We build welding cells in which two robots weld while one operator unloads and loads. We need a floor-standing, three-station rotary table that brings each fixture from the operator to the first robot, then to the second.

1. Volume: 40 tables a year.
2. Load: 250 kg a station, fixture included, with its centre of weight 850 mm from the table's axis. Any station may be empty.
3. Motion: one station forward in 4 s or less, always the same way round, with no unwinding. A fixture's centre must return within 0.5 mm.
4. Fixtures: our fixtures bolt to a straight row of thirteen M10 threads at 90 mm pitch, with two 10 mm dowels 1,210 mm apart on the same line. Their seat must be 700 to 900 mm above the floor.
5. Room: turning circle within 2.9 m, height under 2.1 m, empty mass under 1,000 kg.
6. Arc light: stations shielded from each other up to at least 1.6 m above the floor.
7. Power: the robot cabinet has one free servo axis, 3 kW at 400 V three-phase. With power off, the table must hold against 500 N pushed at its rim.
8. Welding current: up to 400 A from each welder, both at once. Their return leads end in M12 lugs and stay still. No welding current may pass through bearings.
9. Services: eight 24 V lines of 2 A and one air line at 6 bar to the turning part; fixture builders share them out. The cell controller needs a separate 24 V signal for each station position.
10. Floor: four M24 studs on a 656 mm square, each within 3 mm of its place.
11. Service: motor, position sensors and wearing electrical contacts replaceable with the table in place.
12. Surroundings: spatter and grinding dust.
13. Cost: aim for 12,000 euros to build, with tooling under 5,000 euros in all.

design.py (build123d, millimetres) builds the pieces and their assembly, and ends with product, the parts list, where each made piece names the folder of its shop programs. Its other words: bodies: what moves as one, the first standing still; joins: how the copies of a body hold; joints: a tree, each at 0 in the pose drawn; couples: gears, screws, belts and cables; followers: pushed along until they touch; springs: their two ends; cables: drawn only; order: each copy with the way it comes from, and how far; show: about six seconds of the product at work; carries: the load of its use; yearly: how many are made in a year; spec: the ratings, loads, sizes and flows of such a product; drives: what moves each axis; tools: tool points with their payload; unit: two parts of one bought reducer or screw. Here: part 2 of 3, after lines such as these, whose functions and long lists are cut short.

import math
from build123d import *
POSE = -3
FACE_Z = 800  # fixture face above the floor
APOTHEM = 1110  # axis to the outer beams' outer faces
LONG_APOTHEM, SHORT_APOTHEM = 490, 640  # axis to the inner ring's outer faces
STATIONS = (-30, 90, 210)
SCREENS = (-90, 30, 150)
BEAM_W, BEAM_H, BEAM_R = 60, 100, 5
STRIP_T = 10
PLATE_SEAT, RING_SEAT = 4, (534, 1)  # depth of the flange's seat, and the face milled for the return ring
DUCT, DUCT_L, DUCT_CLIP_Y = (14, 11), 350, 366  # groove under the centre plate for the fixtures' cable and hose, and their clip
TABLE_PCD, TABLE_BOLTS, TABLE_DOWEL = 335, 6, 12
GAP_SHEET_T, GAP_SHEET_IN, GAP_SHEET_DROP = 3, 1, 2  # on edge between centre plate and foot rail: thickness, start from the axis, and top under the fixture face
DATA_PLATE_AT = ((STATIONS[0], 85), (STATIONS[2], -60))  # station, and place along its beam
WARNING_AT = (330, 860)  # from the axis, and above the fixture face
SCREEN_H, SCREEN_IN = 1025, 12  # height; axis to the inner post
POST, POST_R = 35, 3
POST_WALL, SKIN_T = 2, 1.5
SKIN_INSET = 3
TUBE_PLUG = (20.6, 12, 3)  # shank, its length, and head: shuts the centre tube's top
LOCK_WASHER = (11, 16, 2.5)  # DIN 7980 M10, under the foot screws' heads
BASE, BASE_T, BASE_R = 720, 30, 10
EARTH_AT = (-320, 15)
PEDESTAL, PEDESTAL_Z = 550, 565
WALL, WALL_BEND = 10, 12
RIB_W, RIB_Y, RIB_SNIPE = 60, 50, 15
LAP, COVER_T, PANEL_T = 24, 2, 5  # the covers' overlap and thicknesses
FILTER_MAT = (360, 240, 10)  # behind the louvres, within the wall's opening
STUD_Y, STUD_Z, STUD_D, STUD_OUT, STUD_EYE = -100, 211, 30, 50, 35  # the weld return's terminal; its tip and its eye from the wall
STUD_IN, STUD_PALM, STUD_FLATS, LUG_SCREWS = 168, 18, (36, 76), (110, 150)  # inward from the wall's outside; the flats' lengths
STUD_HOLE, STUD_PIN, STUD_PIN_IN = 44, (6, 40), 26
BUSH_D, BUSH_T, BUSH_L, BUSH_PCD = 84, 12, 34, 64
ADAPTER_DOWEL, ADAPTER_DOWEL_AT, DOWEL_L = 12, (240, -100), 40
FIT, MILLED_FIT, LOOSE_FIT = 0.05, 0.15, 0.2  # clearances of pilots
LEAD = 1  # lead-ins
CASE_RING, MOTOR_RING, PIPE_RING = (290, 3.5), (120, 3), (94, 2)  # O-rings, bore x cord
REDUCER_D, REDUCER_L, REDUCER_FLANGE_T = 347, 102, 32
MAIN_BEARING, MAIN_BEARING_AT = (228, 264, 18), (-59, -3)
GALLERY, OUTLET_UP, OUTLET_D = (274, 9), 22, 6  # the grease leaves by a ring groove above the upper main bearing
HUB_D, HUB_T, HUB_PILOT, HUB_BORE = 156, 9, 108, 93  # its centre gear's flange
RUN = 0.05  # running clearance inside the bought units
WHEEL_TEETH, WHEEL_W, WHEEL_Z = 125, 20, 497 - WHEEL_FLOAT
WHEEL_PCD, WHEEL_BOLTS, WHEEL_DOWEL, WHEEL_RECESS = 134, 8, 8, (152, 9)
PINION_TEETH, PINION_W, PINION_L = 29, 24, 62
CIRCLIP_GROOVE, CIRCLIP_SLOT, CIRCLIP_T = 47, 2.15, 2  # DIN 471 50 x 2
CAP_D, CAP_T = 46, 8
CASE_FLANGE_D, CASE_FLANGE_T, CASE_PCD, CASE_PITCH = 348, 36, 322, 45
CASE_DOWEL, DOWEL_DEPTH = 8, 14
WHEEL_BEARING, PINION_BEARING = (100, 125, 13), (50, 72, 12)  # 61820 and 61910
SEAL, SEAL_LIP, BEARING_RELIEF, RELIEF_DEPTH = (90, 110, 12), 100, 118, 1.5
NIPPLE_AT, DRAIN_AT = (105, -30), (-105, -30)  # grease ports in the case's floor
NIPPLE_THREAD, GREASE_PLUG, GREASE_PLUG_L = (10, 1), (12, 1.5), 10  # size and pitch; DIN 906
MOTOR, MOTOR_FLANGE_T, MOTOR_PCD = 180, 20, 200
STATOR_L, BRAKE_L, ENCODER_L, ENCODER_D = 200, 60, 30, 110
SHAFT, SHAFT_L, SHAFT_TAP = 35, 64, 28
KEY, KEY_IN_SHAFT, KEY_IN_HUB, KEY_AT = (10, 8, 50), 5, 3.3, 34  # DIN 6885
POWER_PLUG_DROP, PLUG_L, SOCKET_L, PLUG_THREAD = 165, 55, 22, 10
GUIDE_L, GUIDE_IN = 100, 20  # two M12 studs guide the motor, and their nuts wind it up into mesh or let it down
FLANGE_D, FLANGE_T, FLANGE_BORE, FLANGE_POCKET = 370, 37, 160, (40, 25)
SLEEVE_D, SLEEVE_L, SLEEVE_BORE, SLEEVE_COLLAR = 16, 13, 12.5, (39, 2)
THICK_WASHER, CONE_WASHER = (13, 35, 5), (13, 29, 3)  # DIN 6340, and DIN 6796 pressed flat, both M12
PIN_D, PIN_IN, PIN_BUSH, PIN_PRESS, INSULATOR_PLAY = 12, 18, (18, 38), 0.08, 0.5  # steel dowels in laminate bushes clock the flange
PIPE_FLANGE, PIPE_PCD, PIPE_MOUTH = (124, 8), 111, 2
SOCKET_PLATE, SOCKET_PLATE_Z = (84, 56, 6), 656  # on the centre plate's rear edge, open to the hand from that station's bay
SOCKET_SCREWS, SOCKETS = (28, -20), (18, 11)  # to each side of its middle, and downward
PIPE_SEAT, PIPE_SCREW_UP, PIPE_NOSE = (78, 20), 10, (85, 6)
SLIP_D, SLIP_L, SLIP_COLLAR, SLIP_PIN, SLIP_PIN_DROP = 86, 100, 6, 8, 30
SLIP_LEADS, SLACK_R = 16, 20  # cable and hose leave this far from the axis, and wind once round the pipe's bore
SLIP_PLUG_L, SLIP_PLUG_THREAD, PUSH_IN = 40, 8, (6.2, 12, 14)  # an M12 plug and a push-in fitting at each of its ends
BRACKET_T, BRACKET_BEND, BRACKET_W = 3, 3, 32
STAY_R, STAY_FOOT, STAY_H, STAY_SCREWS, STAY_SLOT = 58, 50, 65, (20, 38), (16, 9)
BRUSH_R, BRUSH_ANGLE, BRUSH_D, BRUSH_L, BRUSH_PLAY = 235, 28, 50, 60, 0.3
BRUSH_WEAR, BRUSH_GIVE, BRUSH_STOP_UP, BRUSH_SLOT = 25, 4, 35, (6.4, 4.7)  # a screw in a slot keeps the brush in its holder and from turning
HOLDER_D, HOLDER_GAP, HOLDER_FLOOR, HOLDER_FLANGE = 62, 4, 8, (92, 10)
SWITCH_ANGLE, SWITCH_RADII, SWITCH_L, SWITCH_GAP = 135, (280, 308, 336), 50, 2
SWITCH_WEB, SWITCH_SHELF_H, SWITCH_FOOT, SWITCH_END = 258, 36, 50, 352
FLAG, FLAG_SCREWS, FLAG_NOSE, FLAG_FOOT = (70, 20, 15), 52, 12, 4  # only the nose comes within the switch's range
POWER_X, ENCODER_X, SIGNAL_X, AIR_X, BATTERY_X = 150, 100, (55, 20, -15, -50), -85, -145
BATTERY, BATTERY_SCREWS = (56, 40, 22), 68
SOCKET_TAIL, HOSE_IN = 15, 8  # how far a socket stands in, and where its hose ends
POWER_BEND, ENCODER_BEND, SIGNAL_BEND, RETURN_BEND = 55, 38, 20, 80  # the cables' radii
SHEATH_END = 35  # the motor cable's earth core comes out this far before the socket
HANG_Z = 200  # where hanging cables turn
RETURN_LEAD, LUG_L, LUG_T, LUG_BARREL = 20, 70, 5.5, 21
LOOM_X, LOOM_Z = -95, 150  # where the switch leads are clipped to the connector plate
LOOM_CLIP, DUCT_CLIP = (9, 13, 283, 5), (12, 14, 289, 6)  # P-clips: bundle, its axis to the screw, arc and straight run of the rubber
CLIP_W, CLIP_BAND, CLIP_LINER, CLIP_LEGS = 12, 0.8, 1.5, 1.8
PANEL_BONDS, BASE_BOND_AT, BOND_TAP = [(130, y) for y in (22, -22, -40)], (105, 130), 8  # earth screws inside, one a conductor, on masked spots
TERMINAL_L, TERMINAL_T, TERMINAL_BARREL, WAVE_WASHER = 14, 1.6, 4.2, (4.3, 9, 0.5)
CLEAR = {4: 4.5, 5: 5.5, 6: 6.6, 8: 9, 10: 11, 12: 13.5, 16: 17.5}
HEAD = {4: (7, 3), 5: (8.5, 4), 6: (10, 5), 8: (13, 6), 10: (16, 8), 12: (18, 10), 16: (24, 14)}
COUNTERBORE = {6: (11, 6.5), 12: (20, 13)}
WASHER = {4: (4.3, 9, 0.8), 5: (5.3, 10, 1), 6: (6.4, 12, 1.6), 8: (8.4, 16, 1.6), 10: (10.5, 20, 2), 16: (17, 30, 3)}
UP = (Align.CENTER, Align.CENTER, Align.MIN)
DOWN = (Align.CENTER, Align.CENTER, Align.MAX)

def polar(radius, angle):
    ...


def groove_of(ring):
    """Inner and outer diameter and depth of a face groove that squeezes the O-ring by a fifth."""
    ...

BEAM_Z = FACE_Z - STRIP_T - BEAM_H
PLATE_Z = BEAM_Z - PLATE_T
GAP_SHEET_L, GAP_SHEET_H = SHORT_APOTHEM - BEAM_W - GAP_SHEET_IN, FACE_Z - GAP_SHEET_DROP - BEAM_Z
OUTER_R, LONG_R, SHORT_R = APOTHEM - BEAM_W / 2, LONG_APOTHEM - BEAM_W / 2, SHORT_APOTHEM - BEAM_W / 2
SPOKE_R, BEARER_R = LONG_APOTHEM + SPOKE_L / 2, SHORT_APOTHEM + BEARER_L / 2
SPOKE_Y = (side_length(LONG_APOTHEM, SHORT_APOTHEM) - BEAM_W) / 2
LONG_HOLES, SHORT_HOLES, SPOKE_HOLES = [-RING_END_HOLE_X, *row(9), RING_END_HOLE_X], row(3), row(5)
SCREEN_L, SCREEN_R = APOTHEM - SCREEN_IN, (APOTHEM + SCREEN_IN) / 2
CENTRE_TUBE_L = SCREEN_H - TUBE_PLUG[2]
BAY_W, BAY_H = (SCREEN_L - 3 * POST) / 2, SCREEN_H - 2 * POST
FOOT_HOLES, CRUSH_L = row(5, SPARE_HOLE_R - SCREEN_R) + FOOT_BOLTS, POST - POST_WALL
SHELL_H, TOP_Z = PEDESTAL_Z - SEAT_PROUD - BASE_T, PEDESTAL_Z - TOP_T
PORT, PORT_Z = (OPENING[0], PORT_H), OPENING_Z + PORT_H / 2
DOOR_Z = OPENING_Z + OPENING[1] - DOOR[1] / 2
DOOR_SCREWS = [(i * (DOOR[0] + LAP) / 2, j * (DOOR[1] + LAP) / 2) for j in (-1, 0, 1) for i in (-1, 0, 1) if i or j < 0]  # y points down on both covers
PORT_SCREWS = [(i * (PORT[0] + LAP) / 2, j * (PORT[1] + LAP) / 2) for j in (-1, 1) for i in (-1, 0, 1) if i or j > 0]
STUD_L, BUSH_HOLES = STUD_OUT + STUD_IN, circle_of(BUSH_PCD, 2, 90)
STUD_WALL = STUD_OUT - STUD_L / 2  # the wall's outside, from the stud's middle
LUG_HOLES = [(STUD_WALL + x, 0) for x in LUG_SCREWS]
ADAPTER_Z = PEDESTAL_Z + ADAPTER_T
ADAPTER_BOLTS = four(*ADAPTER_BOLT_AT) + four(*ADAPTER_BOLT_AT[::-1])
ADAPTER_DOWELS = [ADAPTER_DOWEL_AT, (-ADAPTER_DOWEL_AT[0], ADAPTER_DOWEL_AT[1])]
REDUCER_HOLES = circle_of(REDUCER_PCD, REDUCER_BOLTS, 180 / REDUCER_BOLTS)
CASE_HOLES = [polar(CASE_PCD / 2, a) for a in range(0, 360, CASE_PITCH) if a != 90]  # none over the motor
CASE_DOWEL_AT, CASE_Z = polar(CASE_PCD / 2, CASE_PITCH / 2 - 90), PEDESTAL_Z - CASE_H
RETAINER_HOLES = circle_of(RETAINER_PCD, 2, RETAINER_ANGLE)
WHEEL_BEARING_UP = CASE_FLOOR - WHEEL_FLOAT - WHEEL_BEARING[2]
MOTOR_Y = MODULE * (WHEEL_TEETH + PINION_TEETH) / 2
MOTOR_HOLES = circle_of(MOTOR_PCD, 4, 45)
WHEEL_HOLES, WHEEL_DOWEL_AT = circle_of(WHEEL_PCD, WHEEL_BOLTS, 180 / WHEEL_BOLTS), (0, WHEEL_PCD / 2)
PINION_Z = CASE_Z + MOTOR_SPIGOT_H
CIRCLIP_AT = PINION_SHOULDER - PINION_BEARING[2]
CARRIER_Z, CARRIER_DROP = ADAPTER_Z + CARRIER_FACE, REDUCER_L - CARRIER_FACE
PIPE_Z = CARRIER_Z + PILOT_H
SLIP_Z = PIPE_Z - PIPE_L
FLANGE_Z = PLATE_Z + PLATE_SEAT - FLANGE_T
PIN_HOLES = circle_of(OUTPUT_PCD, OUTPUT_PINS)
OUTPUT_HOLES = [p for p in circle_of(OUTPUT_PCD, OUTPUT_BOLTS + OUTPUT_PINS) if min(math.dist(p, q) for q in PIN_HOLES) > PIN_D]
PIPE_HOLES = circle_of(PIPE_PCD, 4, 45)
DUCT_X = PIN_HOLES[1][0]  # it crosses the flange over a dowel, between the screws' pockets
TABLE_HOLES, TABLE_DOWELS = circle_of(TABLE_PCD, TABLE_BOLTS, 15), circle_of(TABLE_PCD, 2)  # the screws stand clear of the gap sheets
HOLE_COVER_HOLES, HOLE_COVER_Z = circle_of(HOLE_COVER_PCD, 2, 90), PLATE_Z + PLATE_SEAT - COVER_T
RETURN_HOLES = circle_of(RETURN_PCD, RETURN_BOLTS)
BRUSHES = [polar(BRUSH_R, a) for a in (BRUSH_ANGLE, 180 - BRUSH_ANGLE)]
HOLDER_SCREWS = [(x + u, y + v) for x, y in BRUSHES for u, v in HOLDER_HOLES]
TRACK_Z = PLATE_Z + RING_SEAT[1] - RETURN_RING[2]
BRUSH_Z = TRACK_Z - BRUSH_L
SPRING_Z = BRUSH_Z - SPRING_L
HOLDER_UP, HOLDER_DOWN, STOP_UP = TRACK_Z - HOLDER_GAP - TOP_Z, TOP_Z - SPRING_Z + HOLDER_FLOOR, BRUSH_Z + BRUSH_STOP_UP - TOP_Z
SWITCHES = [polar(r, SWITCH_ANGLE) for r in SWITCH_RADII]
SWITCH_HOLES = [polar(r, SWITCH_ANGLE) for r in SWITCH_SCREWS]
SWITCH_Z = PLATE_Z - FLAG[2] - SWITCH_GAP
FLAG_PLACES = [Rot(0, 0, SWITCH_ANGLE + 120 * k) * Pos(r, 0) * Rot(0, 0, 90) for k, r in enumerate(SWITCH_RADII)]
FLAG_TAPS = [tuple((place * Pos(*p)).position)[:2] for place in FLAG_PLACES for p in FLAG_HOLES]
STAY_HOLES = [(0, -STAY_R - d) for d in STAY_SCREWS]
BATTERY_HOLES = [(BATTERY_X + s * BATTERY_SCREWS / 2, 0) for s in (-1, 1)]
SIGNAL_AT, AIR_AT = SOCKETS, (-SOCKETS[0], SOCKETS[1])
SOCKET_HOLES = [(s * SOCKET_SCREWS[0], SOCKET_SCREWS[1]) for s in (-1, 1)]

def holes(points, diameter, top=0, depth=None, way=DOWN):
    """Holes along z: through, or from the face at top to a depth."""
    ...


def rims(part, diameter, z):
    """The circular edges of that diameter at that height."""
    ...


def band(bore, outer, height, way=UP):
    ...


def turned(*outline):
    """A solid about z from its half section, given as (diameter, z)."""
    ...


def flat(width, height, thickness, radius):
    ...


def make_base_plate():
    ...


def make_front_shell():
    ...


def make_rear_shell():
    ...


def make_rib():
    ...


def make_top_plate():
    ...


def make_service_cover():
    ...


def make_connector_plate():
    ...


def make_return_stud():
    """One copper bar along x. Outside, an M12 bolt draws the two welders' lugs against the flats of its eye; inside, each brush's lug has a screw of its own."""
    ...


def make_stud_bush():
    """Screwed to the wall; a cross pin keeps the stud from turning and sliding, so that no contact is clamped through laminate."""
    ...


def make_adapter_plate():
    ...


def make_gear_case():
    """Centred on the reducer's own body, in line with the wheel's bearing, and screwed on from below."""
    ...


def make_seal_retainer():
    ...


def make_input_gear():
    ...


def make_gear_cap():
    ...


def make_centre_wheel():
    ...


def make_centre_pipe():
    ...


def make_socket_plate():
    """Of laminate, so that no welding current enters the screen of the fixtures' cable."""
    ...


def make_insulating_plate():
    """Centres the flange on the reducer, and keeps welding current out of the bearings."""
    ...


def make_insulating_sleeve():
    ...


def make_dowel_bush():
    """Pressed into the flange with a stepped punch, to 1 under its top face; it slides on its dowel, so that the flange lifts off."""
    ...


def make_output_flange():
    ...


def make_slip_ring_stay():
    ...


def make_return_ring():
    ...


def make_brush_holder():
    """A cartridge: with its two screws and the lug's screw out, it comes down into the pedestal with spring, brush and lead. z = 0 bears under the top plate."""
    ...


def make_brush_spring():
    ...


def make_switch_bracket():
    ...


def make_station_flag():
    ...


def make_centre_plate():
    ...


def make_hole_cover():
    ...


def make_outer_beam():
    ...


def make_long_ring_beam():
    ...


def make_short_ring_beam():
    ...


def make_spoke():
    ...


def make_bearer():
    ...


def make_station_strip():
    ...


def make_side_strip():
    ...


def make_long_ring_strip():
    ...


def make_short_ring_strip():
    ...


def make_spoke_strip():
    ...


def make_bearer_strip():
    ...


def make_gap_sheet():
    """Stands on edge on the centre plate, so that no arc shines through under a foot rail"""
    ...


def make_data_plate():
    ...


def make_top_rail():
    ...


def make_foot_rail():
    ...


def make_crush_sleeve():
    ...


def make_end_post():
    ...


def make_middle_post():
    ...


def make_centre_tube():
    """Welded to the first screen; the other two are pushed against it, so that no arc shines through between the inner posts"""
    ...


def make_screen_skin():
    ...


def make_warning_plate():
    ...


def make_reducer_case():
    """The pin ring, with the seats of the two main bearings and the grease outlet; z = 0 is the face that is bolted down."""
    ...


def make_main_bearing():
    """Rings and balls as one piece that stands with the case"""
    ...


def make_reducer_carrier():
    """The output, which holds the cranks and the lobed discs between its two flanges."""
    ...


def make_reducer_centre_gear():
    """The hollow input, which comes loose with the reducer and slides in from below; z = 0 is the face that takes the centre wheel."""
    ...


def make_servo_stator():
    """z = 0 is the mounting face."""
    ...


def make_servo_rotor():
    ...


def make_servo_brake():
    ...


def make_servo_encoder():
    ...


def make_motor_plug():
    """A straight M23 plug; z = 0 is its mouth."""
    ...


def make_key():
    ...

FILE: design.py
def bearing_ring(size, outer):
    """One ring of a deep-groove bearing; the inner one carries the ball row as a band that runs in the outer one"""
    bore, outside, wide = size
    pitch, ball = (bore + outside) / 2, (outside - bore) / 4
    with BuildPart() as ring:
        add(band(pitch + 0.6 * ball, outside, wide) if outer else band(bore, pitch - 0.6 * ball, wide))
        chamfer(ring.edges().filter_by(GeomType.CIRCLE), 0.5)
        with Locations((0, 0, wide / 2)):
            if outer:
                Cylinder((pitch + ball + RUN) / 2, ball + RUN, mode=Mode.SUBTRACT)
            else:
                with Locations((0, 0, -ball / 2)):
                    add(band(pitch - ball, pitch + ball, ball))
    return ring.part


def make_circlip():
    inner, width, lug, gap = CIRCLIP_GROOVE / 2, 5.1, 6.9, 6.3
    with BuildPart() as clip:
        with BuildSketch():
            with Locations((0, 0.2 * width)):
                Circle(inner + 0.8 * width)
            Rectangle(gap + 10, inner + lug - 1, align=(Align.CENTER, Align.MAX))
            Circle(inner, mode=Mode.SUBTRACT)
            Rectangle(gap, 2 * inner, align=(Align.CENTER, Align.MAX), mode=Mode.SUBTRACT)
            with Locations((-gap / 2 - 2.5, -inner - 3), (gap / 2 + 2.5, -inner - 3)):
                Circle(1.25, mode=Mode.SUBTRACT)
        extrude(amount=CIRCLIP_T)
    return clip.part


def make_oil_seal():
    """The air side lies on z = 0."""
    shaft, outer, wide = SEAL
    return turned((outer - 1.4, 0), (outer, 1.2), (outer, wide - 1.2), (outer - 1.4, wide), (outer - 5, wide), (outer - 5.6, 3.4), (shaft + 7.2, 3.4), (shaft + 6, 5),
                  (shaft + 9, 7.5), (shaft + 8.6, 10.6), (shaft + 5.5, 11.4), (shaft, 8.6), (shaft + 5, 3.4), (shaft + 5.3, 0))


def slip_ring_ports(face):
    """The M12 socket and the push-in fitting on an end face."""
    bore, outer, high = PUSH_IN
    with Locations(face):
        holes([(SLIP_LEADS, 0)], 12, 0, SLIP_PLUG_THREAD + 2)
        with Locations((-SLIP_LEADS, 0)):
            add(band(bore, outer, high))


def make_slip_ring_rotor():
    """z = 0 meets the end of the centre pipe."""
    seat, deep = PIPE_SEAT
    neck = -SLIP_COLLAR - 20
    with BuildPart() as rotor:
        add(turned((0, deep - 1), (seat - LOOSE_FIT - LEAD, deep - 1), (seat - LOOSE_FIT, deep - 1.5), (seat - LOOSE_FIT, 0), (SLIP_D, 0), (SLIP_D, -SLIP_COLLAR), (40, -SLIP_COLLAR), (40, neck),
                   (56, neck), (56, 20 - SLIP_L), (0, 20 - SLIP_L)))
        slip_ring_ports(Pos(0, 0, deep - 1))
    return rotor.part


def make_slip_ring_stator():
    top, neck = -SLIP_COLLAR - RUN, -SLIP_COLLAR - 20 + RUN
    with BuildPart() as stator:
        add(turned((40 + RUN, top), (SLIP_D, top), (SLIP_D, 2 - SLIP_L), (SLIP_D - 4, -SLIP_L), (0, -SLIP_L), (0, 19 - SLIP_L), (57, 19 - SLIP_L), (57, neck), (40 + RUN, neck)))
        with Locations(Location((0, 5 - SLIP_D / 2, -SLIP_PIN_DROP), (90, 0, 0))):
            Cylinder(SLIP_PIN / 2, STAY_R + 13 - SLIP_D / 2, align=UP)  # the torque pin
        slip_ring_ports(Pos(0, 0, -SLIP_L) * Rot(180, 0, 0))
    return stator.part


def make_slip_ring_plug():
    """A moulded M12 plug; z = 0 meets its socket."""
    return turned((0, -SLIP_PLUG_THREAD), (12, -SLIP_PLUG_THREAD), (12, 0), (15, 0), (15, 12), (14, 13), (14, SLIP_PLUG_L - 8), (9, SLIP_PLUG_L), (0, SLIP_PLUG_L))


def make_brush():
    wide, deep = BRUSH_SLOT
    with BuildPart() as brush:
        Cylinder(BRUSH_D / 2, BRUSH_L, align=UP)
        chamfer(brush.edges().filter_by(GeomType.CIRCLE), LEAD)
        with BuildSketch(Plane.YZ.offset(BRUSH_D / 2)):
            with Locations((0, BRUSH_STOP_UP + (BRUSH_GIVE - BRUSH_WEAR) / 2)):
                SlotOverall(BRUSH_WEAR + BRUSH_GIVE + 6, wide, rotation=90)
        extrude(amount=-deep, mode=Mode.SUBTRACT)
    return brush.part


def make_tube_plug():
    """z = 0 bears on the tube's end."""
    shank, length, head = TUBE_PLUG
    return turned((0, head), (2 * (SCREEN_IN - LEAD), head), (2 * SCREEN_IN, head - LEAD), (2 * SCREEN_IN, 0), (shank, 0), (shank, 2 * LEAD - length), (shank - 2 * LEAD, -length), (0, -length))


def make_switch():
    """z = 0 is the sensing face."""
    return turned((0, 0), (10.5, 0), (10.5, -1), (12, -1), (12, 5 - SWITCH_L), (10.5, 5 - SWITCH_L), (10.5, -SWITCH_L), (0, -SWITCH_L))


def panel_socket(thread, flange, nose, high, mouth):
    """z = 0 is the panel's front; the thread takes a nut behind it."""
    return turned((0, -SOCKET_TAIL), (thread, -SOCKET_TAIL), (thread, 0), (flange, 0), (flange, 3), (nose, 3), (nose, high), (mouth, high), (mouth, high - 7), (0, high - 7))


def make_air_bulkhead():
    return turned((4.5, -8), (6.2, -8), (6.2, -20), (11, -20), (11, -15), (12, -15), (12, 0), (16, 0), (16, 4), (12, 4), (12, 12), (10, 12), (10, 14), (6.2, 14), (6.2, 0), (4.5, 0))


def make_battery_box():
    with BuildPart() as box:
        add(flat(*BATTERY, 3))
        add(flat(BATTERY_SCREWS + 10, 14, 3, 3))
        holes([(x - BATTERY_X, y) for x, y in BATTERY_HOLES], CLEAR[4])
    return box.part


def make_filter_mat():
    return flat(*FILTER_MAT, 3)


def make_cable_lug():
    """DIN 46235, 120 mm2, M12: the palm on z = 0, the barrel along +x."""
    with BuildPart() as lug:
        with BuildSketch():
            with Locations((8, 0)):
                RectangleRounded(48, 32, 6)
        extrude(amount=LUG_T)
        with Locations(Location((26, 0, LUG_BARREL / 2), (0, 90, 0))):
            Cylinder(LUG_BARREL / 2 - 0.1, LUG_L - 26, align=UP)
        holes([(0, 0)], 13)
    return lug.part


def make_earth_terminal():
    """The palm on z = 0, the barrel along +x."""
    with BuildPart() as terminal:
        with BuildSketch():
            Circle(8 / 2)
            Rectangle(TERMINAL_L / 2 + 1, TERMINAL_BARREL - 1, align=(Align.MIN, Align.CENTER))
        extrude(amount=TERMINAL_T)
        with Locations(Location((TERMINAL_L, 0, TERMINAL_BARREL / 2), (0, 90, 0))):
            Cylinder(TERMINAL_BARREL / 2 - 0.02, TERMINAL_L / 2, align=DOWN)
        holes([(0, 0)], WASHER[4][0])
    return terminal.part


def clip_height(bundle):
    """From a P-clip's foot to the axis of its bundle."""
    return bundle / 2 + CLIP_LINER + CLIP_BAND


def clip_band(bundle, screw, *_):
    """The bundle runs along y above x = 0; the screw is at +x."""
    axis, upper, end, bend = clip_height(bundle), CLIP_LEGS - CLIP_BAND / 2, screw + CLIP_W / 2, 1.9
    loop = axis - CLIP_BAND / 2
    fall = math.degrees(math.asin((axis - upper - bend) / (loop + bend)))
    knee = polar(loop + bend, fall)[0]
    with BuildPart() as strap:
        with BuildLine(Plane.XZ) as path:
            Line((end, CLIP_BAND / 2), (0, CLIP_BAND / 2))
            CenterArc((0, axis), loop, -90, -270 - fall)
            CenterArc((knee, upper + bend), bend, 180 - fall, 90 + fall)
            Line((knee, upper), (end, upper))
        with BuildSketch(Plane(origin=(end, 0, CLIP_BAND / 2), x_dir=(0, 1, 0), z_dir=(-1, 0, 0))):
            Rectangle(CLIP_W, CLIP_BAND)
        sweep(path=path.line)
        holes([(screw, 0)], WASHER[5][0], 2 * CLIP_LEGS, 2 * CLIP_LEGS)
        fillet(strap.edges().filter_by(Axis.Z).group_by(Axis.X)[-1], 0.4 * CLIP_W)
    return strap.part


def clip_liner(bundle, _, arc, run):
    with BuildPart() as liner:
        with BuildSketch(Plane.YZ) as channel:
            with Locations((0, CLIP_LINER / 2)):
                Rectangle(CLIP_W + 2.4, 2 * CLIP_BAND + CLIP_LINER)
            with Locations((0, CLIP_BAND / 2)):
                Rectangle(CLIP_W + 0.1, CLIP_BAND + 0.1, mode=Mode.SUBTRACT)
            with Locations((0, -0.5)):
                Rectangle(CLIP_W - 4, 1.2, mode=Mode.SUBTRACT)
        extrude(amount=run)
        revolve(channel.sketch, axis=Axis((0, 0, clip_height(bundle)), (0, 1, 0)), revolution_arc=arc)
        split(bisect_by=Plane.XY)
    return liner.part


def make_grease_nipple():
    with BuildPart() as nipple:
        add(turned((0, -5.5), (8.8, -5.5), (10, -4.9), (10, 0), (6, 0), (6, 3), (4.9, 4.4), (4.9, 5.8), (6.5, 6.8), (6.5, 7.9), (3.2, 10.5), (0, 10.5)))
        with BuildSketch():
            RegularPolygon(11 / 2, 6, major_radius=False)
        extrude(amount=3)
    return nipple.part


# Standard parts

def set_screw(size, length, key):
    with BuildPart() as screw:
        Cylinder(size / 2, length, align=DOWN)
        chamfer(rims(screw, size, -length), 0.6)
        with BuildSketch():
            RegularPolygon(key / 2, 6, major_radius=False)
        extrude(amount=-length / 2.5, mode=Mode.SUBTRACT)
    return screw.part


def cap_screw(size, length):
    head, key = HEAD[size]
    with BuildPart() as screw:
        Cylinder(head / 2, size, align=UP)
        chamfer(rims(screw, head, size), size / 12)
        Cylinder(size / 2, length, align=DOWN)
        chamfer(rims(screw, size, -length), 0.5)
        with BuildSketch(Plane.XY.offset(size)):
            RegularPolygon(key / 2, 6, major_radius=False)
        extrude(amount=-0.55 * size, mode=Mode.SUBTRACT)
    return screw.part


def button_screw(size, length, key):
    with BuildPart() as screw:
        with BuildSketch(Plane.XZ):
            with BuildLine():
                Polyline((0.38 * size, 0.55 * size), (0, 0.55 * size), (0, -length), (size / 2 - 0.6, -length), (size / 2, 0.6 - length), (size / 2, 0), (0.95 * size, 0), (0.95 * size, 0.4))
                RadiusArc((0.38 * size, 0.55 * size), (0.95 * size, 0.4), size)
            make_face()
        revolve(axis=Axis.Z)
        with BuildSketch(Plane.XY.offset(0.55 * size)):
            RegularPolygon(key / 2, 6, major_radius=False)
        extrude(amount=-0.35 * size, mode=Mode.SUBTRACT)
    return screw.part


def hex_bolt(size, length, across, high):
    with BuildPart() as bolt:
        with BuildSketch():
            RegularPolygon(across / 2, 6, major_radius=False)
        extrude(amount=high)
        Cylinder(size / 2, length, align=DOWN)
        chamfer(rims(bolt, size, -length), 0.6)
    return bolt.part


def threaded_rod(size, length):
    with BuildPart() as rod:
        Cylinder(size / 2, length, align=DOWN)
        chamfer(rims(rod, size, -length), 0.6)
    return rod.part


def nut(size, across, high):
    with BuildPart() as part:
        with BuildSketch():
            RegularPolygon(across / 2, 6, major_radius=False)
            Circle(size / 2, mode=Mode.SUBTRACT)
        extrude(amount=high)
    return part.part


def lock_washer(bore, outer, thickness):
    with BuildPart() as washer:
        add(band(bore, outer, thickness))
        with Locations(Location((outer / 2, 0, thickness / 2), (30, 0, 0))):  # the slanting split
            Box(outer / 2, 0.4, 4 * thickness, mode=Mode.SUBTRACT)
    return washer.part


def dowel(size, length):
    with BuildPart() as pin:
        Cylinder(size / 2, length, align=UP)
        chamfer(pin.edges().filter_by(GeomType.CIRCLE), size / 10)
    return pin.part


def o_ring(bore, cord):
    with BuildPart() as ring:
        Torus((bore + cord) / 2, cord / 2)
    return ring.part


# Places

TABLE = Rot(0, 0, POSE)
OVER = Rot(180, 0, 0)
MOTOR_AT = Pos(0, MOTOR_Y, CASE_Z)
PINION_AT = Pos(0, MOTOR_Y, PINION_Z) * Rot(0, 0, 90)
WHEEL_AT = Pos(0, 0, WHEEL_Z) * Rot(0, 0, 90)
DOOR_AT = Location(Plane((0, PEDESTAL / 2, DOOR_Z), x_dir=(1, 0, 0), z_dir=(0, 1, 0)))
PORT_AT = Location(Plane((0, PEDESTAL / 2, PORT_Z), x_dir=(1, 0, 0), z_dir=(0, 1, 0)))
STUD_AT = Location(Plane((-PEDESTAL / 2, STUD_Y, STUD_Z), x_dir=(0, 0, 1), z_dir=(-1, 0, 0)))
BAR_AT = Location(Plane((-PEDESTAL / 2 - STUD_WALL, STUD_Y, STUD_Z), x_dir=(1, 0, 0), z_dir=(0, 1, 0)))
LUGS_AT = [BAR_AT * Pos(x, y, STUD_PALM / 2) * Rot(0, 0, 90) for x, y in LUG_HOLES[::-1]]
HOLDERS_AT = [Pos(x, y, TOP_Z) * Rot(0, 0, 180 * k) for k, (x, y) in enumerate(BRUSHES)]
SOCKETS_AT = TABLE * Location(Plane((DUCT_X, LONG_APOTHEM, SOCKET_PLATE_Z), x_dir=(1, 0, 0), z_dir=(0, 1, 0)))
SLIP_ENDS = [TABLE * Pos(0, 0, SLIP_Z + PIPE_SEAT[1] - 1), Pos(0, 0, SLIP_Z - SLIP_L) * OVER]
SHELF_Z = ADAPTER_Z + SWITCH_SHELF_H
SLEEVE_Z = FLANGE_Z + FLANGE_T - FLANGE_POCKET[1]
WASHER_Z = SLEEVE_Z + SLEEVE_COLLAR[1]
BONDS_AT = [*[PORT_AT * Pos(*at) * OVER for at in PANEL_BONDS], Pos(*BASE_BOND_AT, BASE_T) * Rot(0, 0, 90)]
LOOM_CLIP_AT = Location(Plane((LOOM_X, PEDESTAL / 2, LOOM_Z), x_dir=(0, 0, -1), z_dir=(0, -1, 0)))
DUCT_CLIP_AT = Pos(DUCT_X, DUCT_CLIP_Y, PLATE_Z) * OVER


def spots(points, z, frame=Pos()):
    return [frame * Pos(x, y, z) for x, y in points]


def across(angles, radius, z):
    """Frame members that lie square to a radius."""
    return [TABLE * Rot(0, 0, a - 90) * Pos(0, radius, z) for a in angles]


def along(angles, radius, z, offsets=(0,)):
    """Frame members that lie along a radius, or beside it."""
    return [TABLE * Rot(0, 0, a) * Pos(radius, y, z) for a in angles for y in offsets]


def on_screens(*places):
    """x outward and y up, from the middle of each screen."""
    return [at * Rot(90, 0, 0) * place for at in along(SCREENS, SCREEN_R, FACE_Z + SCREEN_H / 2) for place in places]


def placed(places, piece):
    return [place * piece for place in places]


if __name__ == "__main__":
    tube_z, strip_z = BEAM_Z + BEAM_H / 2, FACE_Z - STRIP_T
    skin_face = POST / 2 - SKIN_INSET
    foot_bolts = [at * Pos(x, 0) for at in along(SCREENS, BEARER_R, FACE_Z + POST) for x in SPOKE_HOLES]
    rib_places = [Location(Plane((s * (PEDESTAL / 2 - WALL), y - s * WALL / 2, BASE_T), x_dir=(0, 0, 1), z_dir=(0, -s, 0))) * Pos(0, 0, -WALL) for s in (1, -1) for y in (-RIB_Y, RIB_Y)]
    signal_places = spots([(x, 0) for x in SIGNAL_X], PANEL_T, PORT_AT) + spots([SIGNAL_AT], SOCKET_PLATE[2], SOCKETS_AT)
    air_places = spots([(AIR_X, 0)], PANEL_T, PORT_AT) + spots([AIR_AT], SOCKET_PLATE[2], SOCKETS_AT)
    behind, beneath = Pos(0, 0, -PANEL_T) * OVER, Pos(0, 0, -SOCKET_PLATE[2]) * OVER
    battery_ears = [at * OVER for at in spots(BATTERY_HOLES, -3, PORT_AT)]
    small_screws = battery_ears + [at * Pos(0, 0, TERMINAL_T) for at in BONDS_AT] + spots(SOCKET_HOLES, SOCKET_PLATE[2], SOCKETS_AT)
    clip_screws = [at * Pos(clip[1], 0, CLIP_LEGS) for at, clip in ((LOOM_CLIP_AT, LOOM_CLIP), (TABLE * DUCT_CLIP_AT, DUCT_CLIP))]
    under_motor = [at * OVER for at in spots(MOTOR_HOLES, -MOTOR_FLANGE_T, MOTOR_AT)]
    under_holders = [at * OVER for at in spots(HOLDER_SCREWS, TOP_Z - HOLDER_FLANGE[1])]
    case_ring_z, motor_ring_z, pipe_ring_z = (groove_of(ring)[2] / 2 for ring in (CASE_RING, MOTOR_RING, PIPE_RING))
    washer_4, washer_5, washer_6, washer_8, washer_10, washer_16 = (band(*sizes) for sizes in WASHER.values())
    assembly = Compound(children=[
        Pos(0, 0, 0) * make_base_plate(),  # Base plate-1
        Pos(0, 0, BASE_T) * make_front_shell(),  # Front shell-1
        Pos(0, 0, BASE_T) * make_rear_shell(),  # Rear shell-1
        *placed(rib_places, make_rib()),  # Rib
        Pos(0, 0, TOP_Z) * make_top_plate(),  # Top plate-1
        Pos(*EARTH_AT, BASE_T) * washer_8,  # Earth washer-1
        Pos(*EARTH_AT, BASE_T + WASHER[8][2]) * hex_bolt(8, 12, 13, 5.3),  # Earth screw-1
        DOOR_AT * make_service_cover(),  # Service cover-1
        DOOR_AT * OVER * make_filter_mat(),  # Filter mat-1
        PORT_AT * make_connector_plate(),  # Connector plate-1
        *placed(spots(DOOR_SCREWS, COVER_T, DOOR_AT) + spots(PORT_SCREWS, PANEL_T, PORT_AT), cap_screw(6, 12)),  # Cover screw
        PORT_AT * Pos(POWER_X, 0, PANEL_T) * panel_socket(25, 32, 23, 20, 19),  # Power socket-1
        PORT_AT * Pos(POWER_X, 0, PANEL_T) * behind * nut(25, 30, 5),  # Power socket nut-1
        PORT_AT * Pos(ENCODER_X, 0, PANEL_T) * panel_socket(25, 32, 23, 20, 19),  # Encoder socket-1
        PORT_AT * Pos(ENCODER_X, 0, PANEL_T) * behind * nut(25, 30, 5),  # Encoder socket nut-1
        *placed(signal_places, panel_socket(16, 20, 15, 10, 12)),  # Signal socket
        *placed([at * behind for at in signal_places[:-1]] + [signal_places[-1] * beneath], nut(16, 19, 3)),  # Signal socket nut
        *placed(air_places, make_air_bulkhead()),  # Air bulkhead
        *placed([air_places[0] * behind, air_places[1] * beneath], nut(12, 14, 4)),  # Air bulkhead nut
        PORT_AT * Pos(BATTERY_X, 0, 0) * OVER * make_battery_box(),  # Battery box-1
        *placed(small_screws, washer_4),  # Small washer
        *placed([at * Pos(0, 0, WASHER[4][2]) for at in battery_ears], cap_screw(4, 8)),  # Battery screw
        *placed(BONDS_AT, make_earth_terminal()),  # Earth terminal
        *placed([at * Pos(0, 0, TERMINAL_T + WASHER[4][2]) for at in BONDS_AT], band(*WAVE_WASHER)),  # Earth lock washer
        *placed([at * Pos(0, 0, TERMINAL_T + WASHER[4][2] + WAVE_WASHER[2]) for at in BONDS_AT], cap_screw(4, 8)),  # Earth terminal screw
        LOOM_CLIP_AT * clip_band(*LOOM_CLIP),  # Loom clip band-1
        LOOM_CLIP_AT * clip_liner(*LOOM_CLIP),  # Loom clip liner-1
        TABLE * DUCT_CLIP_AT * clip_band(*DUCT_CLIP),  # Duct clip band-1
        TABLE * DUCT_CLIP_AT * clip_liner(*DUCT_CLIP),  # Duct clip liner-1
        *placed(clip_screws, washer_5),  # Clip washer
        *placed([at * Pos(0, 0, WASHER[5][2]) for at in clip_screws], button_screw(5, 8, 3)),  # Clip screw
        STUD_AT * make_stud_bush(),  # Stud bush-1
        *placed(spots(BUSH_HOLES, BUSH_T - COUNTERBORE[6][1], STUD_AT), cap_screw(6, 14)),  # Bush screw
        BAR_AT * make_return_stud(),  # Return stud-1
        Pos(STUD_PIN_IN - PEDESTAL / 2, STUD_Y, STUD_Z - STUD_PIN[1] / 2) * dowel(*STUD_PIN),  # Stud pin-1
        *placed(LUGS_AT, make_cable_lug()),  # Cable lug
        *placed([at * Pos(0, 0, LUG_T) for at in LUGS_AT], band(*CONE_WASHER)),  # Lug spring washer
        *placed([at * Pos(0, 0, LUG_T + CONE_WASHER[2]) for at in LUGS_AT], cap_screw(12, 30)),  # Lug screw

        Pos(0, 0, PEDESTAL_Z) * make_adapter_plate(),  # Adapter plate-1
        *placed(spots(ADAPTER_DOWELS, PEDESTAL_Z - DOWEL_L / 2), dowel(ADAPTER_DOWEL, DOWEL_L)),  # Adapter dowel
        *placed(spots(ADAPTER_BOLTS, ADAPTER_Z), washer_16),  # Adapter washer
        *placed(spots(ADAPTER_BOLTS, ADAPTER_Z + WASHER[16][2]), cap_screw(16, 55)),  # Adapter screw
        Pos(0, 0, CASE_Z) * make_gear_case(),  # Gear case-1
        Pos(*CASE_DOWEL_AT, PEDESTAL_Z - DOWEL_DEPTH) * dowel(CASE_DOWEL, 24),  # Case dowel-1
        *placed([at * OVER for at in spots(CASE_HOLES, PEDESTAL_Z - CASE_FLANGE_T)], cap_screw(10, 55)),  # Case screw
        *placed([Pos(0, 0, z - case_ring_z) for z in (PEDESTAL_Z, ADAPTER_Z)], o_ring(*CASE_RING)),  # Case O ring
        Pos(0, 0, CASE_Z) * make_oil_seal(),  # Oil seal-1
        Pos(0, 0, CASE_Z - BRACKET_T) * make_seal_retainer(),  # Seal retainer-1
        *placed([at * OVER for at in spots(RETAINER_HOLES, CASE_Z - BRACKET_T)], cap_screw(6, 14)),  # Retainer screw
        Pos(0, 0, CASE_Z + WHEEL_BEARING_UP) * bearing_ring(WHEEL_BEARING, True),  # Wheel bearing outer ring-1
        Pos(0, 0, CASE_Z + WHEEL_BEARING_UP) * bearing_ring(WHEEL_BEARING, False),  # Wheel bearing inner ring-1
        Pos(*NIPPLE_AT, CASE_Z) * OVER * make_grease_nipple(),  # Grease nipple-1
        *placed([Pos(*DRAIN_AT, CASE_Z) * OVER, Pos(0, REDUCER_D / 2, ADAPTER_Z + OUTLET_UP) * Rot(-90, 0, 0)], set_screw(GREASE_PLUG[0], GREASE_PLUG_L, 6)),  # Grease plug
        Pos(0, 0, ADAPTER_Z) * make_reducer_case(),  # Reducer case-1
        *placed([Pos(0, 0, ADAPTER_Z + z) for z in MAIN_BEARING_AT], make_main_bearing()),  # Main bearing
        TABLE * Pos(0, 0, ADAPTER_Z) * make_reducer_carrier(),  # Reducer carrier-1
        WHEEL_AT * Pos(0, 0, WHEEL_W) * make_reducer_centre_gear(),  # Reducer centre gear-1
        *placed(spots(REDUCER_HOLES, ADAPTER_Z + REDUCER_FLANGE_T - COUNTERBORE[12][1]), cap_screw(12, 45)),  # Reducer screw
        WHEEL_AT * make_centre_wheel(),  # Centre wheel-1
        WHEEL_AT * Pos(*WHEEL_DOWEL_AT, WHEEL_RECESS[1]) * dowel(WHEEL_DOWEL, WHEEL_W + HUB_T - WHEEL_RECESS[1]),  # Wheel dowel-1
        *placed([at * OVER for at in spots(WHEEL_HOLES, WHEEL_RECESS[1], WHEEL_AT)], cap_screw(8, 20)),  # Wheel screw
        MOTOR_AT * make_servo_stator(),  # Servo stator-1
        MOTOR_AT * Rot(0, 0, 90) * make_servo_rotor(),  # Servo rotor-1
        MOTOR_AT * Pos(0, 0, -STATOR_L) * make_servo_brake(),  # Servo brake-1
        MOTOR_AT * Pos(0, 0, -STATOR_L - BRAKE_L) * make_servo_encoder(),  # Servo encoder-1
        MOTOR_AT * Pos(MOTOR / 2 + SOCKET_L - PLUG_THREAD, 0, -POWER_PLUG_DROP) * Rot(0, 90, 0) * make_motor_plug(),  # Power plug-1
        MOTOR_AT * Pos(ENCODER_D / 2 + SOCKET_L - PLUG_THREAD, 0, -STATOR_L - BRAKE_L - ENCODER_L / 2) * Rot(0, 90, 0) * make_motor_plug(),  # Encoder plug-1
        MOTOR_AT * Pos(0, 0, motor_ring_z) * o_ring(*MOTOR_RING),  # Motor O ring-1
        *placed(under_motor[::2], cap_screw(12, 40)),  # Motor screw
        *placed(spots(MOTOR_HOLES[1::2], GUIDE_IN, MOTOR_AT), threaded_rod(12, GUIDE_L)),  # Motor stud
        *placed(under_motor[1::2], nut(12, 18, 10.8)),  # Motor nut
        MOTOR_AT * Location(Plane((0, SHAFT / 2 - KEY_IN_SHAFT, KEY_AT), x_dir=(0, 0, 1), z_dir=(0, 1, 0))) * make_key(),  # Key-1
        PINION_AT * make_input_gear(),  # Input gear-1
        PINION_AT * Pos(0, 0, CIRCLIP_AT) * bearing_ring(PINION_BEARING, True),  # Input bearing outer ring-1
        PINION_AT * Pos(0, 0, CIRCLIP_AT) * bearing_ring(PINION_BEARING, False),  # Input bearing inner ring-1
        PINION_AT * Pos(0, 0, CIRCLIP_AT - CIRCLIP_T) * make_circlip(),  # Circlip-1
        PINION_AT * Pos(0, 0, PINION_L) * make_gear_cap(),  # Gear cap-1
        PINION_AT * Pos(0, 0, PINION_L + CAP_T) * cap_screw(10, 30),  # Draw bolt-1
        TABLE * Pos(0, 0, PIPE_Z - pipe_ring_z) * o_ring(*PIPE_RING),  # Pipe O ring-1
        TABLE * Pos(0, 0, PIPE_Z) * make_centre_pipe(),  # Centre pipe-1
        SOCKETS_AT * make_socket_plate(),  # Socket plate-1
        *placed(spots(SOCKET_HOLES, SOCKET_PLATE[2] + WASHER[4][2], SOCKETS_AT), cap_screw(4, 16)),  # Socket plate screw

        *placed(spots(PIPE_HOLES, PIPE_Z + PIPE_FLANGE[1], TABLE), cap_screw(5, 16)),  # Pipe screw
        TABLE * Pos(0, 0, SLIP_Z) * make_slip_ring_rotor(),  # Slip ring rotor-1
        Pos(0, 0, SLIP_Z) * make_slip_ring_stator(),  # Slip ring stator-1
        *placed([at * Pos(SLIP_LEADS, 0) for at in SLIP_ENDS], make_slip_ring_plug()),  # Slip ring plug
        *placed([TABLE * Rot(0, 0, a) * Pos((PIPE_SEAT[0] - LOOSE_FIT) / 2 + 6, 0, SLIP_Z + PIPE_SCREW_UP) * Rot(0, 90, 0) for a in (0, 180)], set_screw(6, 6, 3)),  # Set screw
        Pos(0, -STAY_R, CASE_Z) * Rot(0, 0, -90) * OVER * make_slip_ring_stay(),  # Slip ring stay-1
        *placed([at * OVER for at in spots(STAY_HOLES, CASE_Z - BRACKET_T)] + spots(SWITCH_HOLES, ADAPTER_Z + BRACKET_T), cap_screw(6, 14)),  # Bracket screw
        TABLE * Pos(0, 0, CARRIER_Z) * make_insulating_plate(),  # Insulating plate-1
        TABLE * Pos(0, 0, FLANGE_Z) * make_output_flange(),  # Output flange-1
        *placed(spots(PIN_HOLES, CARRIER_Z - PIN_IN, TABLE), dowel(PIN_D, DOWEL_L)),  # Flange dowel
        *placed(spots(PIN_HOLES, CARRIER_Z, TABLE), make_dowel_bush()),  # Dowel bush
        *placed(spots(OUTPUT_HOLES, SLEEVE_Z, TABLE), make_insulating_sleeve()),  # Insulating sleeve
        *placed(spots(OUTPUT_HOLES, WASHER_Z, TABLE), band(*THICK_WASHER)),  # Flange washer
        *placed(spots(OUTPUT_HOLES, WASHER_Z + THICK_WASHER[2], TABLE), band(*CONE_WASHER)),  # Flange spring washer
        *placed(spots(OUTPUT_HOLES, WASHER_Z + THICK_WASHER[2] + CONE_WASHER[2], TABLE), cap_screw(12, 45)),  # Flange screw
        *placed(spots(TABLE_DOWELS, PLATE_Z - DOWEL_L / 2, TABLE), dowel(TABLE_DOWEL, DOWEL_L)),  # Table dowel
        *placed(HOLDERS_AT, make_brush_holder()),  # Brush holder
        *placed(under_holders, washer_6),  # Holder washer
        *placed([at * Pos(0, 0, WASHER[6][2]) for at in under_holders], cap_screw(6, 25)),  # Holder screw
        *placed(spots(BRUSHES, SPRING_Z), make_brush_spring()),  # Brush spring
        *placed([at * Pos(0, 0, BRUSH_Z - TOP_Z) for at in HOLDERS_AT], make_brush()),  # Brush
        *placed([at * Pos(HOLDER_D / 2 - LOOSE_FIT, 0, STOP_UP) * Rot(0, 90, 0) for at in HOLDERS_AT], set_screw(6, 10, 3)),  # Brush stop screw
        Rot(0, 0, SWITCH_ANGLE) * Pos(SWITCH_WEB, 0, ADAPTER_Z) * make_switch_bracket(),  # Switch bracket-1
        *placed(spots(SWITCHES, SWITCH_Z), make_switch()),  # Station switch
        *placed(spots(SWITCHES, SHELF_Z - BRACKET_T - 4) + spots(SWITCHES, SHELF_Z), nut(12, 17, 4)),  # Switch nut

        TABLE * Pos(0, 0, PLATE_Z) * make_centre_plate(),  # Centre plate-1
        TABLE * Pos(0, 0, HOLE_COVER_Z) * make_hole_cover(),  # Hole cover-1
        *placed([at * OVER for at in spots(HOLE_COVER_HOLES, HOLE_COVER_Z, TABLE)], cap_screw(5, 12)),  # Hole cover screw
        *placed(spots(TABLE_HOLES, BEAM_Z, TABLE), washer_16),  # Table washer
        *placed(spots(TABLE_HOLES, BEAM_Z + WASHER[16][2], TABLE), cap_screw(16, 55)),  # Table screw
        TABLE * Pos(0, 0, TRACK_Z) * make_return_ring(),  # Return ring-1
        *placed([at * OVER for at in spots(RETURN_HOLES, TRACK_Z, TABLE)], cap_screw(6, 16)),  # Ring screw
        *placed([TABLE * Pos(0, 0, PLATE_Z) * at * OVER for at in FLAG_PLACES], make_station_flag()),  # Station flag
        *placed([at * OVER for at in spots(FLAG_TAPS, PLATE_Z - FLAG_FOOT, TABLE)], cap_screw(5, 12)),  # Flag screw
        *placed(across(STATIONS, LONG_R, tube_z), make_long_ring_beam()),  # Long ring beam
        *placed(across(SCREENS, SHORT_R, tube_z), make_short_ring_beam()),  # Short ring beam
        *placed(along(STATIONS, SPOKE_R, tube_z, (-SPOKE_Y, SPOKE_Y)), make_spoke()),  # Spoke
        *placed(along(SCREENS, BEARER_R, tube_z), make_bearer()),  # Bearer
        *placed(across(STATIONS + SCREENS, OUTER_R, tube_z), make_outer_beam()),  # Outer beam
        *placed([at * Rot(90, 0, 0) for at in along(SCREENS, GAP_SHEET_IN + GAP_SHEET_L / 2, BEAM_Z + GAP_SHEET_H / 2)], make_gap_sheet()),  # Gap sheet
        *placed(across(STATIONS, LONG_R, strip_z), make_long_ring_strip()),  # Long ring strip
        *placed(across(SCREENS, SHORT_R, strip_z), make_short_ring_strip()),  # Short ring strip
        *placed(along(STATIONS, SPOKE_R, strip_z, (-SPOKE_Y, SPOKE_Y)), make_spoke_strip()),  # Spoke strip
        *placed(along(SCREENS, BEARER_R, strip_z), make_bearer_strip()),  # Bearer strip
        *placed(across(STATIONS, OUTER_R, strip_z), make_station_strip()),  # Station strip
        *placed(across(SCREENS, OUTER_R, strip_z), make_side_strip()),  # Side strip
        *placed([across([a], APOTHEM, (BEAM_Z + FACE_Z) / 2)[0] * Pos(x, 0) * Rot(-90, 0, 0) for a, x in DATA_PLATE_AT], make_data_plate()),  # Data plate
        *placed(on_screens(Rot(0, 0, 180) * Pos(0, (SCREEN_H - POST) / 2) * Rot(0, 180, 0)), make_foot_rail()),  # Foot rail
        *placed(on_screens(Pos(0, (SCREEN_H - POST) / 2)), make_top_rail()),  # Top rail
        *placed(on_screens(*[Rot(0, 0, a) * Pos(0, (SCREEN_L - POST) / 2) for a in (90, -90)]), make_end_post()),  # End post
        *placed(on_screens(Rot(0, 0, 90)), make_middle_post()),  # Middle post
        TABLE * Pos(0, 0, FACE_Z) * make_centre_tube(),  # Centre tube-1
        TABLE * Pos(0, 0, FACE_Z + CENTRE_TUBE_L) * make_tube_plug(),  # Tube plug-1
        *placed(on_screens(*[Pos(s * (BAY_W + POST) / 2, 0, skin_face - SKIN_T) for s in (-1, 1)]), make_screen_skin()),  # Screen skin
        on_screens(Pos(WARNING_AT[0] - SCREEN_R, WARNING_AT[1] - SCREEN_H / 2, skin_face))[1] * make_warning_plate(),  # Warning plate-1
        *placed([at * Pos(0, 0, -CRUSH_L) for at in foot_bolts], make_crush_sleeve()),  # Crush sleeve
        *placed(foot_bolts, washer_10),  # Screen washer
        *placed([at * Pos(0, 0, WASHER[10][2]) for at in foot_bolts], lock_washer(*LOCK_WASHER)),  # Screen spring washer
        *placed([at * Pos(0, 0, WASHER[10][2] + LOCK_WASHER[2]) for at in foot_bolts], cap_screw(10, 50)),  # Screen screw
    ])


# The product

YELLOW, BLUE, STEEL = "#e6bb1e paint", "#0c3572 paint", "mild steel S235"
LAMINATE = ("phenolic laminate", "#5a3a22 plastic")
GLASS_LAMINATE = ("phenolic laminate", "#8a6f3c plastic")  # the clamped insulators are of the glass-fabric grade PF GC 201 (G-3): 340 MPa in compression, and little creep
REDUCER = "hollow cycloidal reducer 200C, 34.86:1, 1960 N m, main bearings 8820 N m tilt"
SERVO = "AC servo motor 180 flange, 3 kW, 400 V, 1500 rpm, 19 N m, with shaft seal, PTC thermal protector, 24 V brake of 30 N m and absolute encoder"
SLIP_RING = "slip ring 8 x 2 A, 24 V, with one 6 mm air passage, M12 sockets and push-in fittings"
POWER_SOCKET = "panel socket M23, 6 poles, 630 V, 28 A"
ENCODER_SOCKET = "panel socket M23, 12 poles, 160 V, 8 A"
SIGNAL_SOCKET = "panel socket M12 A, 8 pins, front mount, for screw or push-pull plugs, 30 V, 2 A"
AIR_BULKHEAD = "bulkhead push-in fitting M12x1, 6 mm tube, 10 bar"
SMALL_P_CLIP, LARGE_P_CLIP = (f"P-clip {clip[0]} mm, band 12 wide, rubber-lined steel, M5" for clip in (LOOM_CLIP, DUCT_CLIP))
SPRING_WASHER = "conical spring washer DIN 6796 M12, 13 x 29 x 3"


def made(name, material, finish, **more):
    return {name: {"folder": name.lower().replace(" ", "_"), "material": material, "finish": finish, **more}}


def bought(name, what, material, finish, grams, *threads, **more):
    return {name: {"bought": what, "material": material, "finish": finish, "grams": grams, **({"threads": list(threads)} if threads else {}), **more}}


def standard(name, what, finish="blackened steel"):
    return {name: {"bought": what, "finish": finish}}


def thread(male, size, pitch, start, end, at=(0, 0)):
    return {"male": male, "d": size, "pitch": pitch, "from": [*at, start], "to": [*at, end]}


def socket_thread(x, z):
    return {"male": True, "d": 23, "pitch": 1, "from": [x + SOCKET_L - PLUG_THREAD, 0, z], "to": [x + SOCKET_L, 0, z]}


def copies(name, last, first=1):
    return [f"{name}-{k}" for k in range(first, last + 1)]


def put(what, way=(0, 0, 1), travel=100):
    return {"put": [what] if isinstance(what, str) else what, "from": list(way), "travel": travel}


def radial(angle):
    return [*polar(1, angle + POSE), 0]


def screen_steps(k):
    n, side = k + 1, radial(SCREENS[k] - 90)
    return {"group": f"screen {n}", "steps": [
        {"put": [f"Foot rail-{n}"]}, put(copies("End post", 2 * n, 2 * n - 1) + [f"Middle post-{n}"], side), put(f"Top rail-{n}"), put(copies("Screen skin", 2 * n, 2 * n - 1), side),
        *([put("Centre tube-1", radial(SCREENS[k] + 180)), put("Tube plug-1")] if k == 0 else [])]}


def brush_steps(k):
    """A cartridge is filled on the bench, goes in through the rear opening and is pushed up to the ring."""
    n, side = k + 1, 1 - 2 * k
    return [{"group": f"brush cartridge {n}", "steps": [{"put": [f"Brush holder-{n}"]}, put(f"Brush spring-{n}", travel=150), put(f"Brush-{n}"), put(f"Brush stop screw-{n}", (side, 0, 0))]},
            {"put": [f"@brush cartridge {n}"], "path": [[0, 0, -175], [0, 80, 0], [-66 * side, 0, 0], [0, 150, 0]]},
            *[{"put": [f"{name}-{m}"], "path": [[0, 0, -90], [-50 * side, 0, 0], [0, 250, 0]]} for name in ("Holder washer", "Holder screw") for m in (2 * n - 1, 2 * n)]]


def frame_welds():
    """Mitres and butts of the tubes, and each strip along its tube: MAG, the strips' seams ground flush."""
    pairs = []
    for n in (1, 2, 3):
        pairs += [(f"Long ring beam-{n}", "Centre plate-1"), (f"Bearer-{n}", f"Short ring beam-{n}"), (f"Bearer-{n}", f"Outer beam-{n + 3}"),
                  (f"Gap sheet-{n}", "Centre plate-1"), (f"Gap sheet-{n}", f"Short ring beam-{n}")]
        for m in (n, n % 3 + 1):
            pairs += [(f"Long ring beam-{n}", f"Short ring beam-{m}"), (f"Outer beam-{n}", f"Outer beam-{m + 3}")]
        for m in (2 * n - 1, 2 * n):
            pairs += [(f"Spoke-{m}", f"Long ring beam-{n}"), (f"Spoke-{m}", f"Outer beam-{n}"), (f"Spoke strip-{m}", f"Spoke-{m}")]
        pairs += [(f"Long ring strip-{n}", f"Long ring beam-{n}"), (f"Short ring strip-{n}", f"Short ring beam-{n}"), (f"Bearer strip-{n}", f"Bearer-{n}"),
                  (f"Station strip-{n}", f"Outer beam-{n}"), (f"Side strip-{n}", f"Outer beam-{n + 3}")]
    return pairs


def screen_welds():
    """The skins are stitch welded from the open side."""
    pairs = [("Centre tube-1", "End post-1")]
    for n in (1, 2, 3):
        for rail in (f"Foot rail-{n}", f"Top rail-{n}"):
            pairs += [(rail, other) for other in [f"Middle post-{n}", *copies("End post", 2 * n, 2 * n - 1), *copies("Screen skin", 2 * n, 2 * n - 1)]]
        for m in (2 * n - 1, 2 * n):
            pairs += [(f"Screen skin-{m}", f"End post-{m}"), (f"Screen skin-{m}", f"Middle post-{n}")]
    return pairs


# MAG: fillets all round, and a butt seam down each side. The beads are left undrawn
PEDESTAL_WELDS = [("Front shell-1", "Rear shell-1"), *[(s, p) for s in ("Front shell-1", "Rear shell-1") for p in ("Base plate-1", "Top plate-1")],
                  *[(f"Rib-{n}", other) for n in (1, 2, 3, 4) for other in ("Base plate-1", "Front shell-1" if n % 2 else "Rear shell-1")]]
BELOW, REAR, FRONT, LEFT, RIGHT = (0, 0, -1), (0, 1, 0), (0, -1, 0), (-1, 0, 0), (1, 0, 0)


def cable(diameter, finish, *points, body="pedestal"):
    return {"d": diameter, "finish": finish, "through": [[body, list(at), list(way)] for at, way in points]}


ABOVE = (0, 0, 1)
POWER_Z, ENCODER_Z = CASE_Z - POWER_PLUG_DROP, CASE_Z - STATOR_L - BRAKE_L - ENCODER_L / 2
POWER_END, ENCODER_END = MOTOR / 2 + SOCKET_L - PLUG_THREAD + PLUG_L, ENCODER_D / 2 + SOCKET_L - PLUG_THREAD + PLUG_L
SOCKET_Y = PEDESTAL / 2 + PANEL_T - SOCKET_TAIL
POWER_WAY = [((POWER_END, MOTOR_Y, POWER_Z), RIGHT), ((POWER_END + POWER_BEND, MOTOR_Y, POWER_Z - POWER_BEND), BELOW), ((POWER_X, SOCKET_Y - SHEATH_END, PORT_Z), REAR)]
LOOP_Z = STUD_Z - LUG_L - RETURN_BEND  # the lowest point of the brushes' leads


def into_socket(x, straight=10, end=SOCKET_Y):
    """The last stretch of a cable, square to the connector plate."""
    return ((x, end - straight, PORT_Z), REAR), ((x, end, PORT_Z), REAR)


def in_clip(at, clip, way, offset=(0, 0)):
    """Where a cable passes through a P-clip."""
    return tuple((at * Pos(offset[0], 0, clip_height(clip[0]) + offset[1])).position), way


def switch_lead(k):
    (x, y), socket = SWITCHES[k], SIGNAL_X[2 - k]
    (_, run, height), _ = clipped = in_clip(LOOM_CLIP_AT, LOOM_CLIP, RIGHT, polar(2.4, 120 - 120 * k))
    return cable(4, "grey rubber", *[((x, y, z), BELOW) for z in (SWITCH_Z - SWITCH_L, TOP_Z - 5)], ((x + 5, y - 5, LOOM_Z + 2 * POWER_BEND), BELOW),
                 ((LOOM_X - SIGNAL_BEND, run, height), RIGHT), clipped,
                 ((socket - POWER_BEND, run, height), RIGHT), ((socket - 5, SOCKET_Y - 30, LOOM_Z - 5), (0.3, -1, -0.5)), ((socket, SOCKET_Y - 45, PORT_Z + SIGNAL_BEND), BELOW), *into_socket(socket))


def on_table(at, way):
    return tuple((TABLE * Pos(*at)).position), tuple((TABLE * Pos(*way)).position)


def fixture_line(side, port, socket_x, tail, diameter, finish):
    """A cable or hose from the connector plate to the slip ring, and from there up the centre pipe and along the duct to the socket plate.
    Its winding in the pipe lets the slip ring be lowered and unplugged."""
    x, start, face, high = side * SLIP_LEADS, 90 - 90 * side, SLIP_Z + PIPE_SEAT[1] - 1, PIPE_Z - SIGNAL_BEND
    low = face + SLIP_PLUG_L + 2
    lane, level, out = DUCT_X + side * DUCT[0] / 4, PLATE_Z + (PLATE_SEAT + DUCT[1]) / 2, (DUCT_X + side * SOCKETS[0], LONG_APOTHEM + SOCKET_PLATE[2] - tail, SOCKET_PLATE_Z - SOCKETS[1])
    winding = [((*polar(SLACK_R, start + a), low + (high - low) * (a + 90) / 540), (*polar(1, start + a + 90), 0.7)) for a in (90, 180, 270)]
    upper = [((x, 0, face + port), ABOVE), ((x, 0, low), ABOVE), *winding, ((x, 0, high), ABOVE),
             (((x + lane) / 2, side * 5 - SIGNAL_BEND / 2, PLATE_Z - 15), (-1, 0, 0.8)), ((lane, SIGNAL_BEND, PLATE_Z + 3), (0, 1, 0.2)),
             ((lane, -DUCT_X, level), REAR), ((lane, DUCT_CLIP_Y - 2.5 * SIGNAL_BEND, level), REAR), in_clip(DUCT_CLIP_AT, DUCT_CLIP, REAR, (side * DUCT_CLIP[0] / 4, 0)),
             ((out[0], out[1] - SIGNAL_BEND, out[2]), REAR), (out, REAR)]
    return [cable(diameter, finish, ((x, 0, SLIP_Z - SLIP_L - port), BELOW), ((x, 0, HANG_Z), BELOW), ((socket_x, PEDESTAL / 4, PORT_Z), REAR),
                  *into_socket(socket_x, end=PEDESTAL / 2 + PANEL_T - tail)),
            cable(diameter, finish, *[on_table(*point) for point in upper], body="table")]


def brush_lead(k, *between):
    """Extra-flexible cable that hangs in a free loop from the brush to its lug, so that the brush follows its wear and the cartridge can be drawn out."""
    lug = tuple((LUGS_AT[k] * Pos(LUG_L, 0, LUG_BARREL / 2)).position)
    lead = cable(RETURN_LEAD, "black rubber", *[((*BRUSHES[k], z), BELOW) for z in (BRUSH_Z, CASE_Z - RETURN_BEND)], *between, (lug, ABOVE))
    lead["through"][0][0] = f"brush {k + 1}"
    return lead


def earth_leads():
    """Each has its own terminal on the connector plate: the lead from the power socket's earth pin, the earth core that runs in the motor cable's sheath, and the lead to the base."""
    pin, motor, link, base = (tuple((at * Pos(TERMINAL_L, 0, TERMINAL_BARREL / 2)).position) for at in BONDS_AT)
    ways = [[(pin, RIGHT), ((POWER_X + 30, SOCKET_Y - 20, PORT_Z - 30), FRONT), ((POWER_X + 15, SOCKET_Y - 40, PORT_Z - 15), (-0.5, 0, 1)), ((POWER_X + 9, SOCKET_Y, PORT_Z + 4), REAR)],
            [(motor, RIGHT), ((POWER_X + 7, SOCKET_Y - 9, PORT_Z + 12), (-0.3, -1, -0.7)), *[(at, [-v for v in way]) for at, way in POWER_WAY[::-1]]],
            [(link, RIGHT), ((POWER_X + 40, SOCKET_Y - 25, PORT_Z + 15), (0, -1, -1)), (base, FRONT)]]
    return [cable(3.5, "#8fb01e rubber", *way) for way in ways]


product = {
    "name": "Three-station rotary welding positioner table",
    "yearly": 40,
    "pieces": {
        **made("Base plate", STEEL, BLUE), **made("Front shell", STEEL, BLUE), **made("Rear shell", STEEL, BLUE), **made("Rib", STEEL, BLUE), **made("Top plate", STEEL, BLUE),
        **made("Service cover", "steel DC01", BLUE), **made("Connector plate", STEEL, BLUE),
        **made("Return stud", "copper", "copper"), **made("Stud bush", *LAMINATE),
        **made("Adapter plate", STEEL, "black paint"), **made("Gear case", "aluminium 6061-T6", "aluminium"),
        **made("Input gear", "case-hardening steel 16MnCr5", "ground steel"), **made("Centre wheel", "case-hardening steel 16MnCr5", "ground steel"), **made("Gear cap", "steel C45", "blackened steel"),
        **made("Centre pipe", "steel C45", "ground steel"), **made("Socket plate", *LAMINATE), **made("Slip ring stay", "steel DC01", "zinc steel"), **made("Seal retainer", "steel DC01", "zinc steel"),
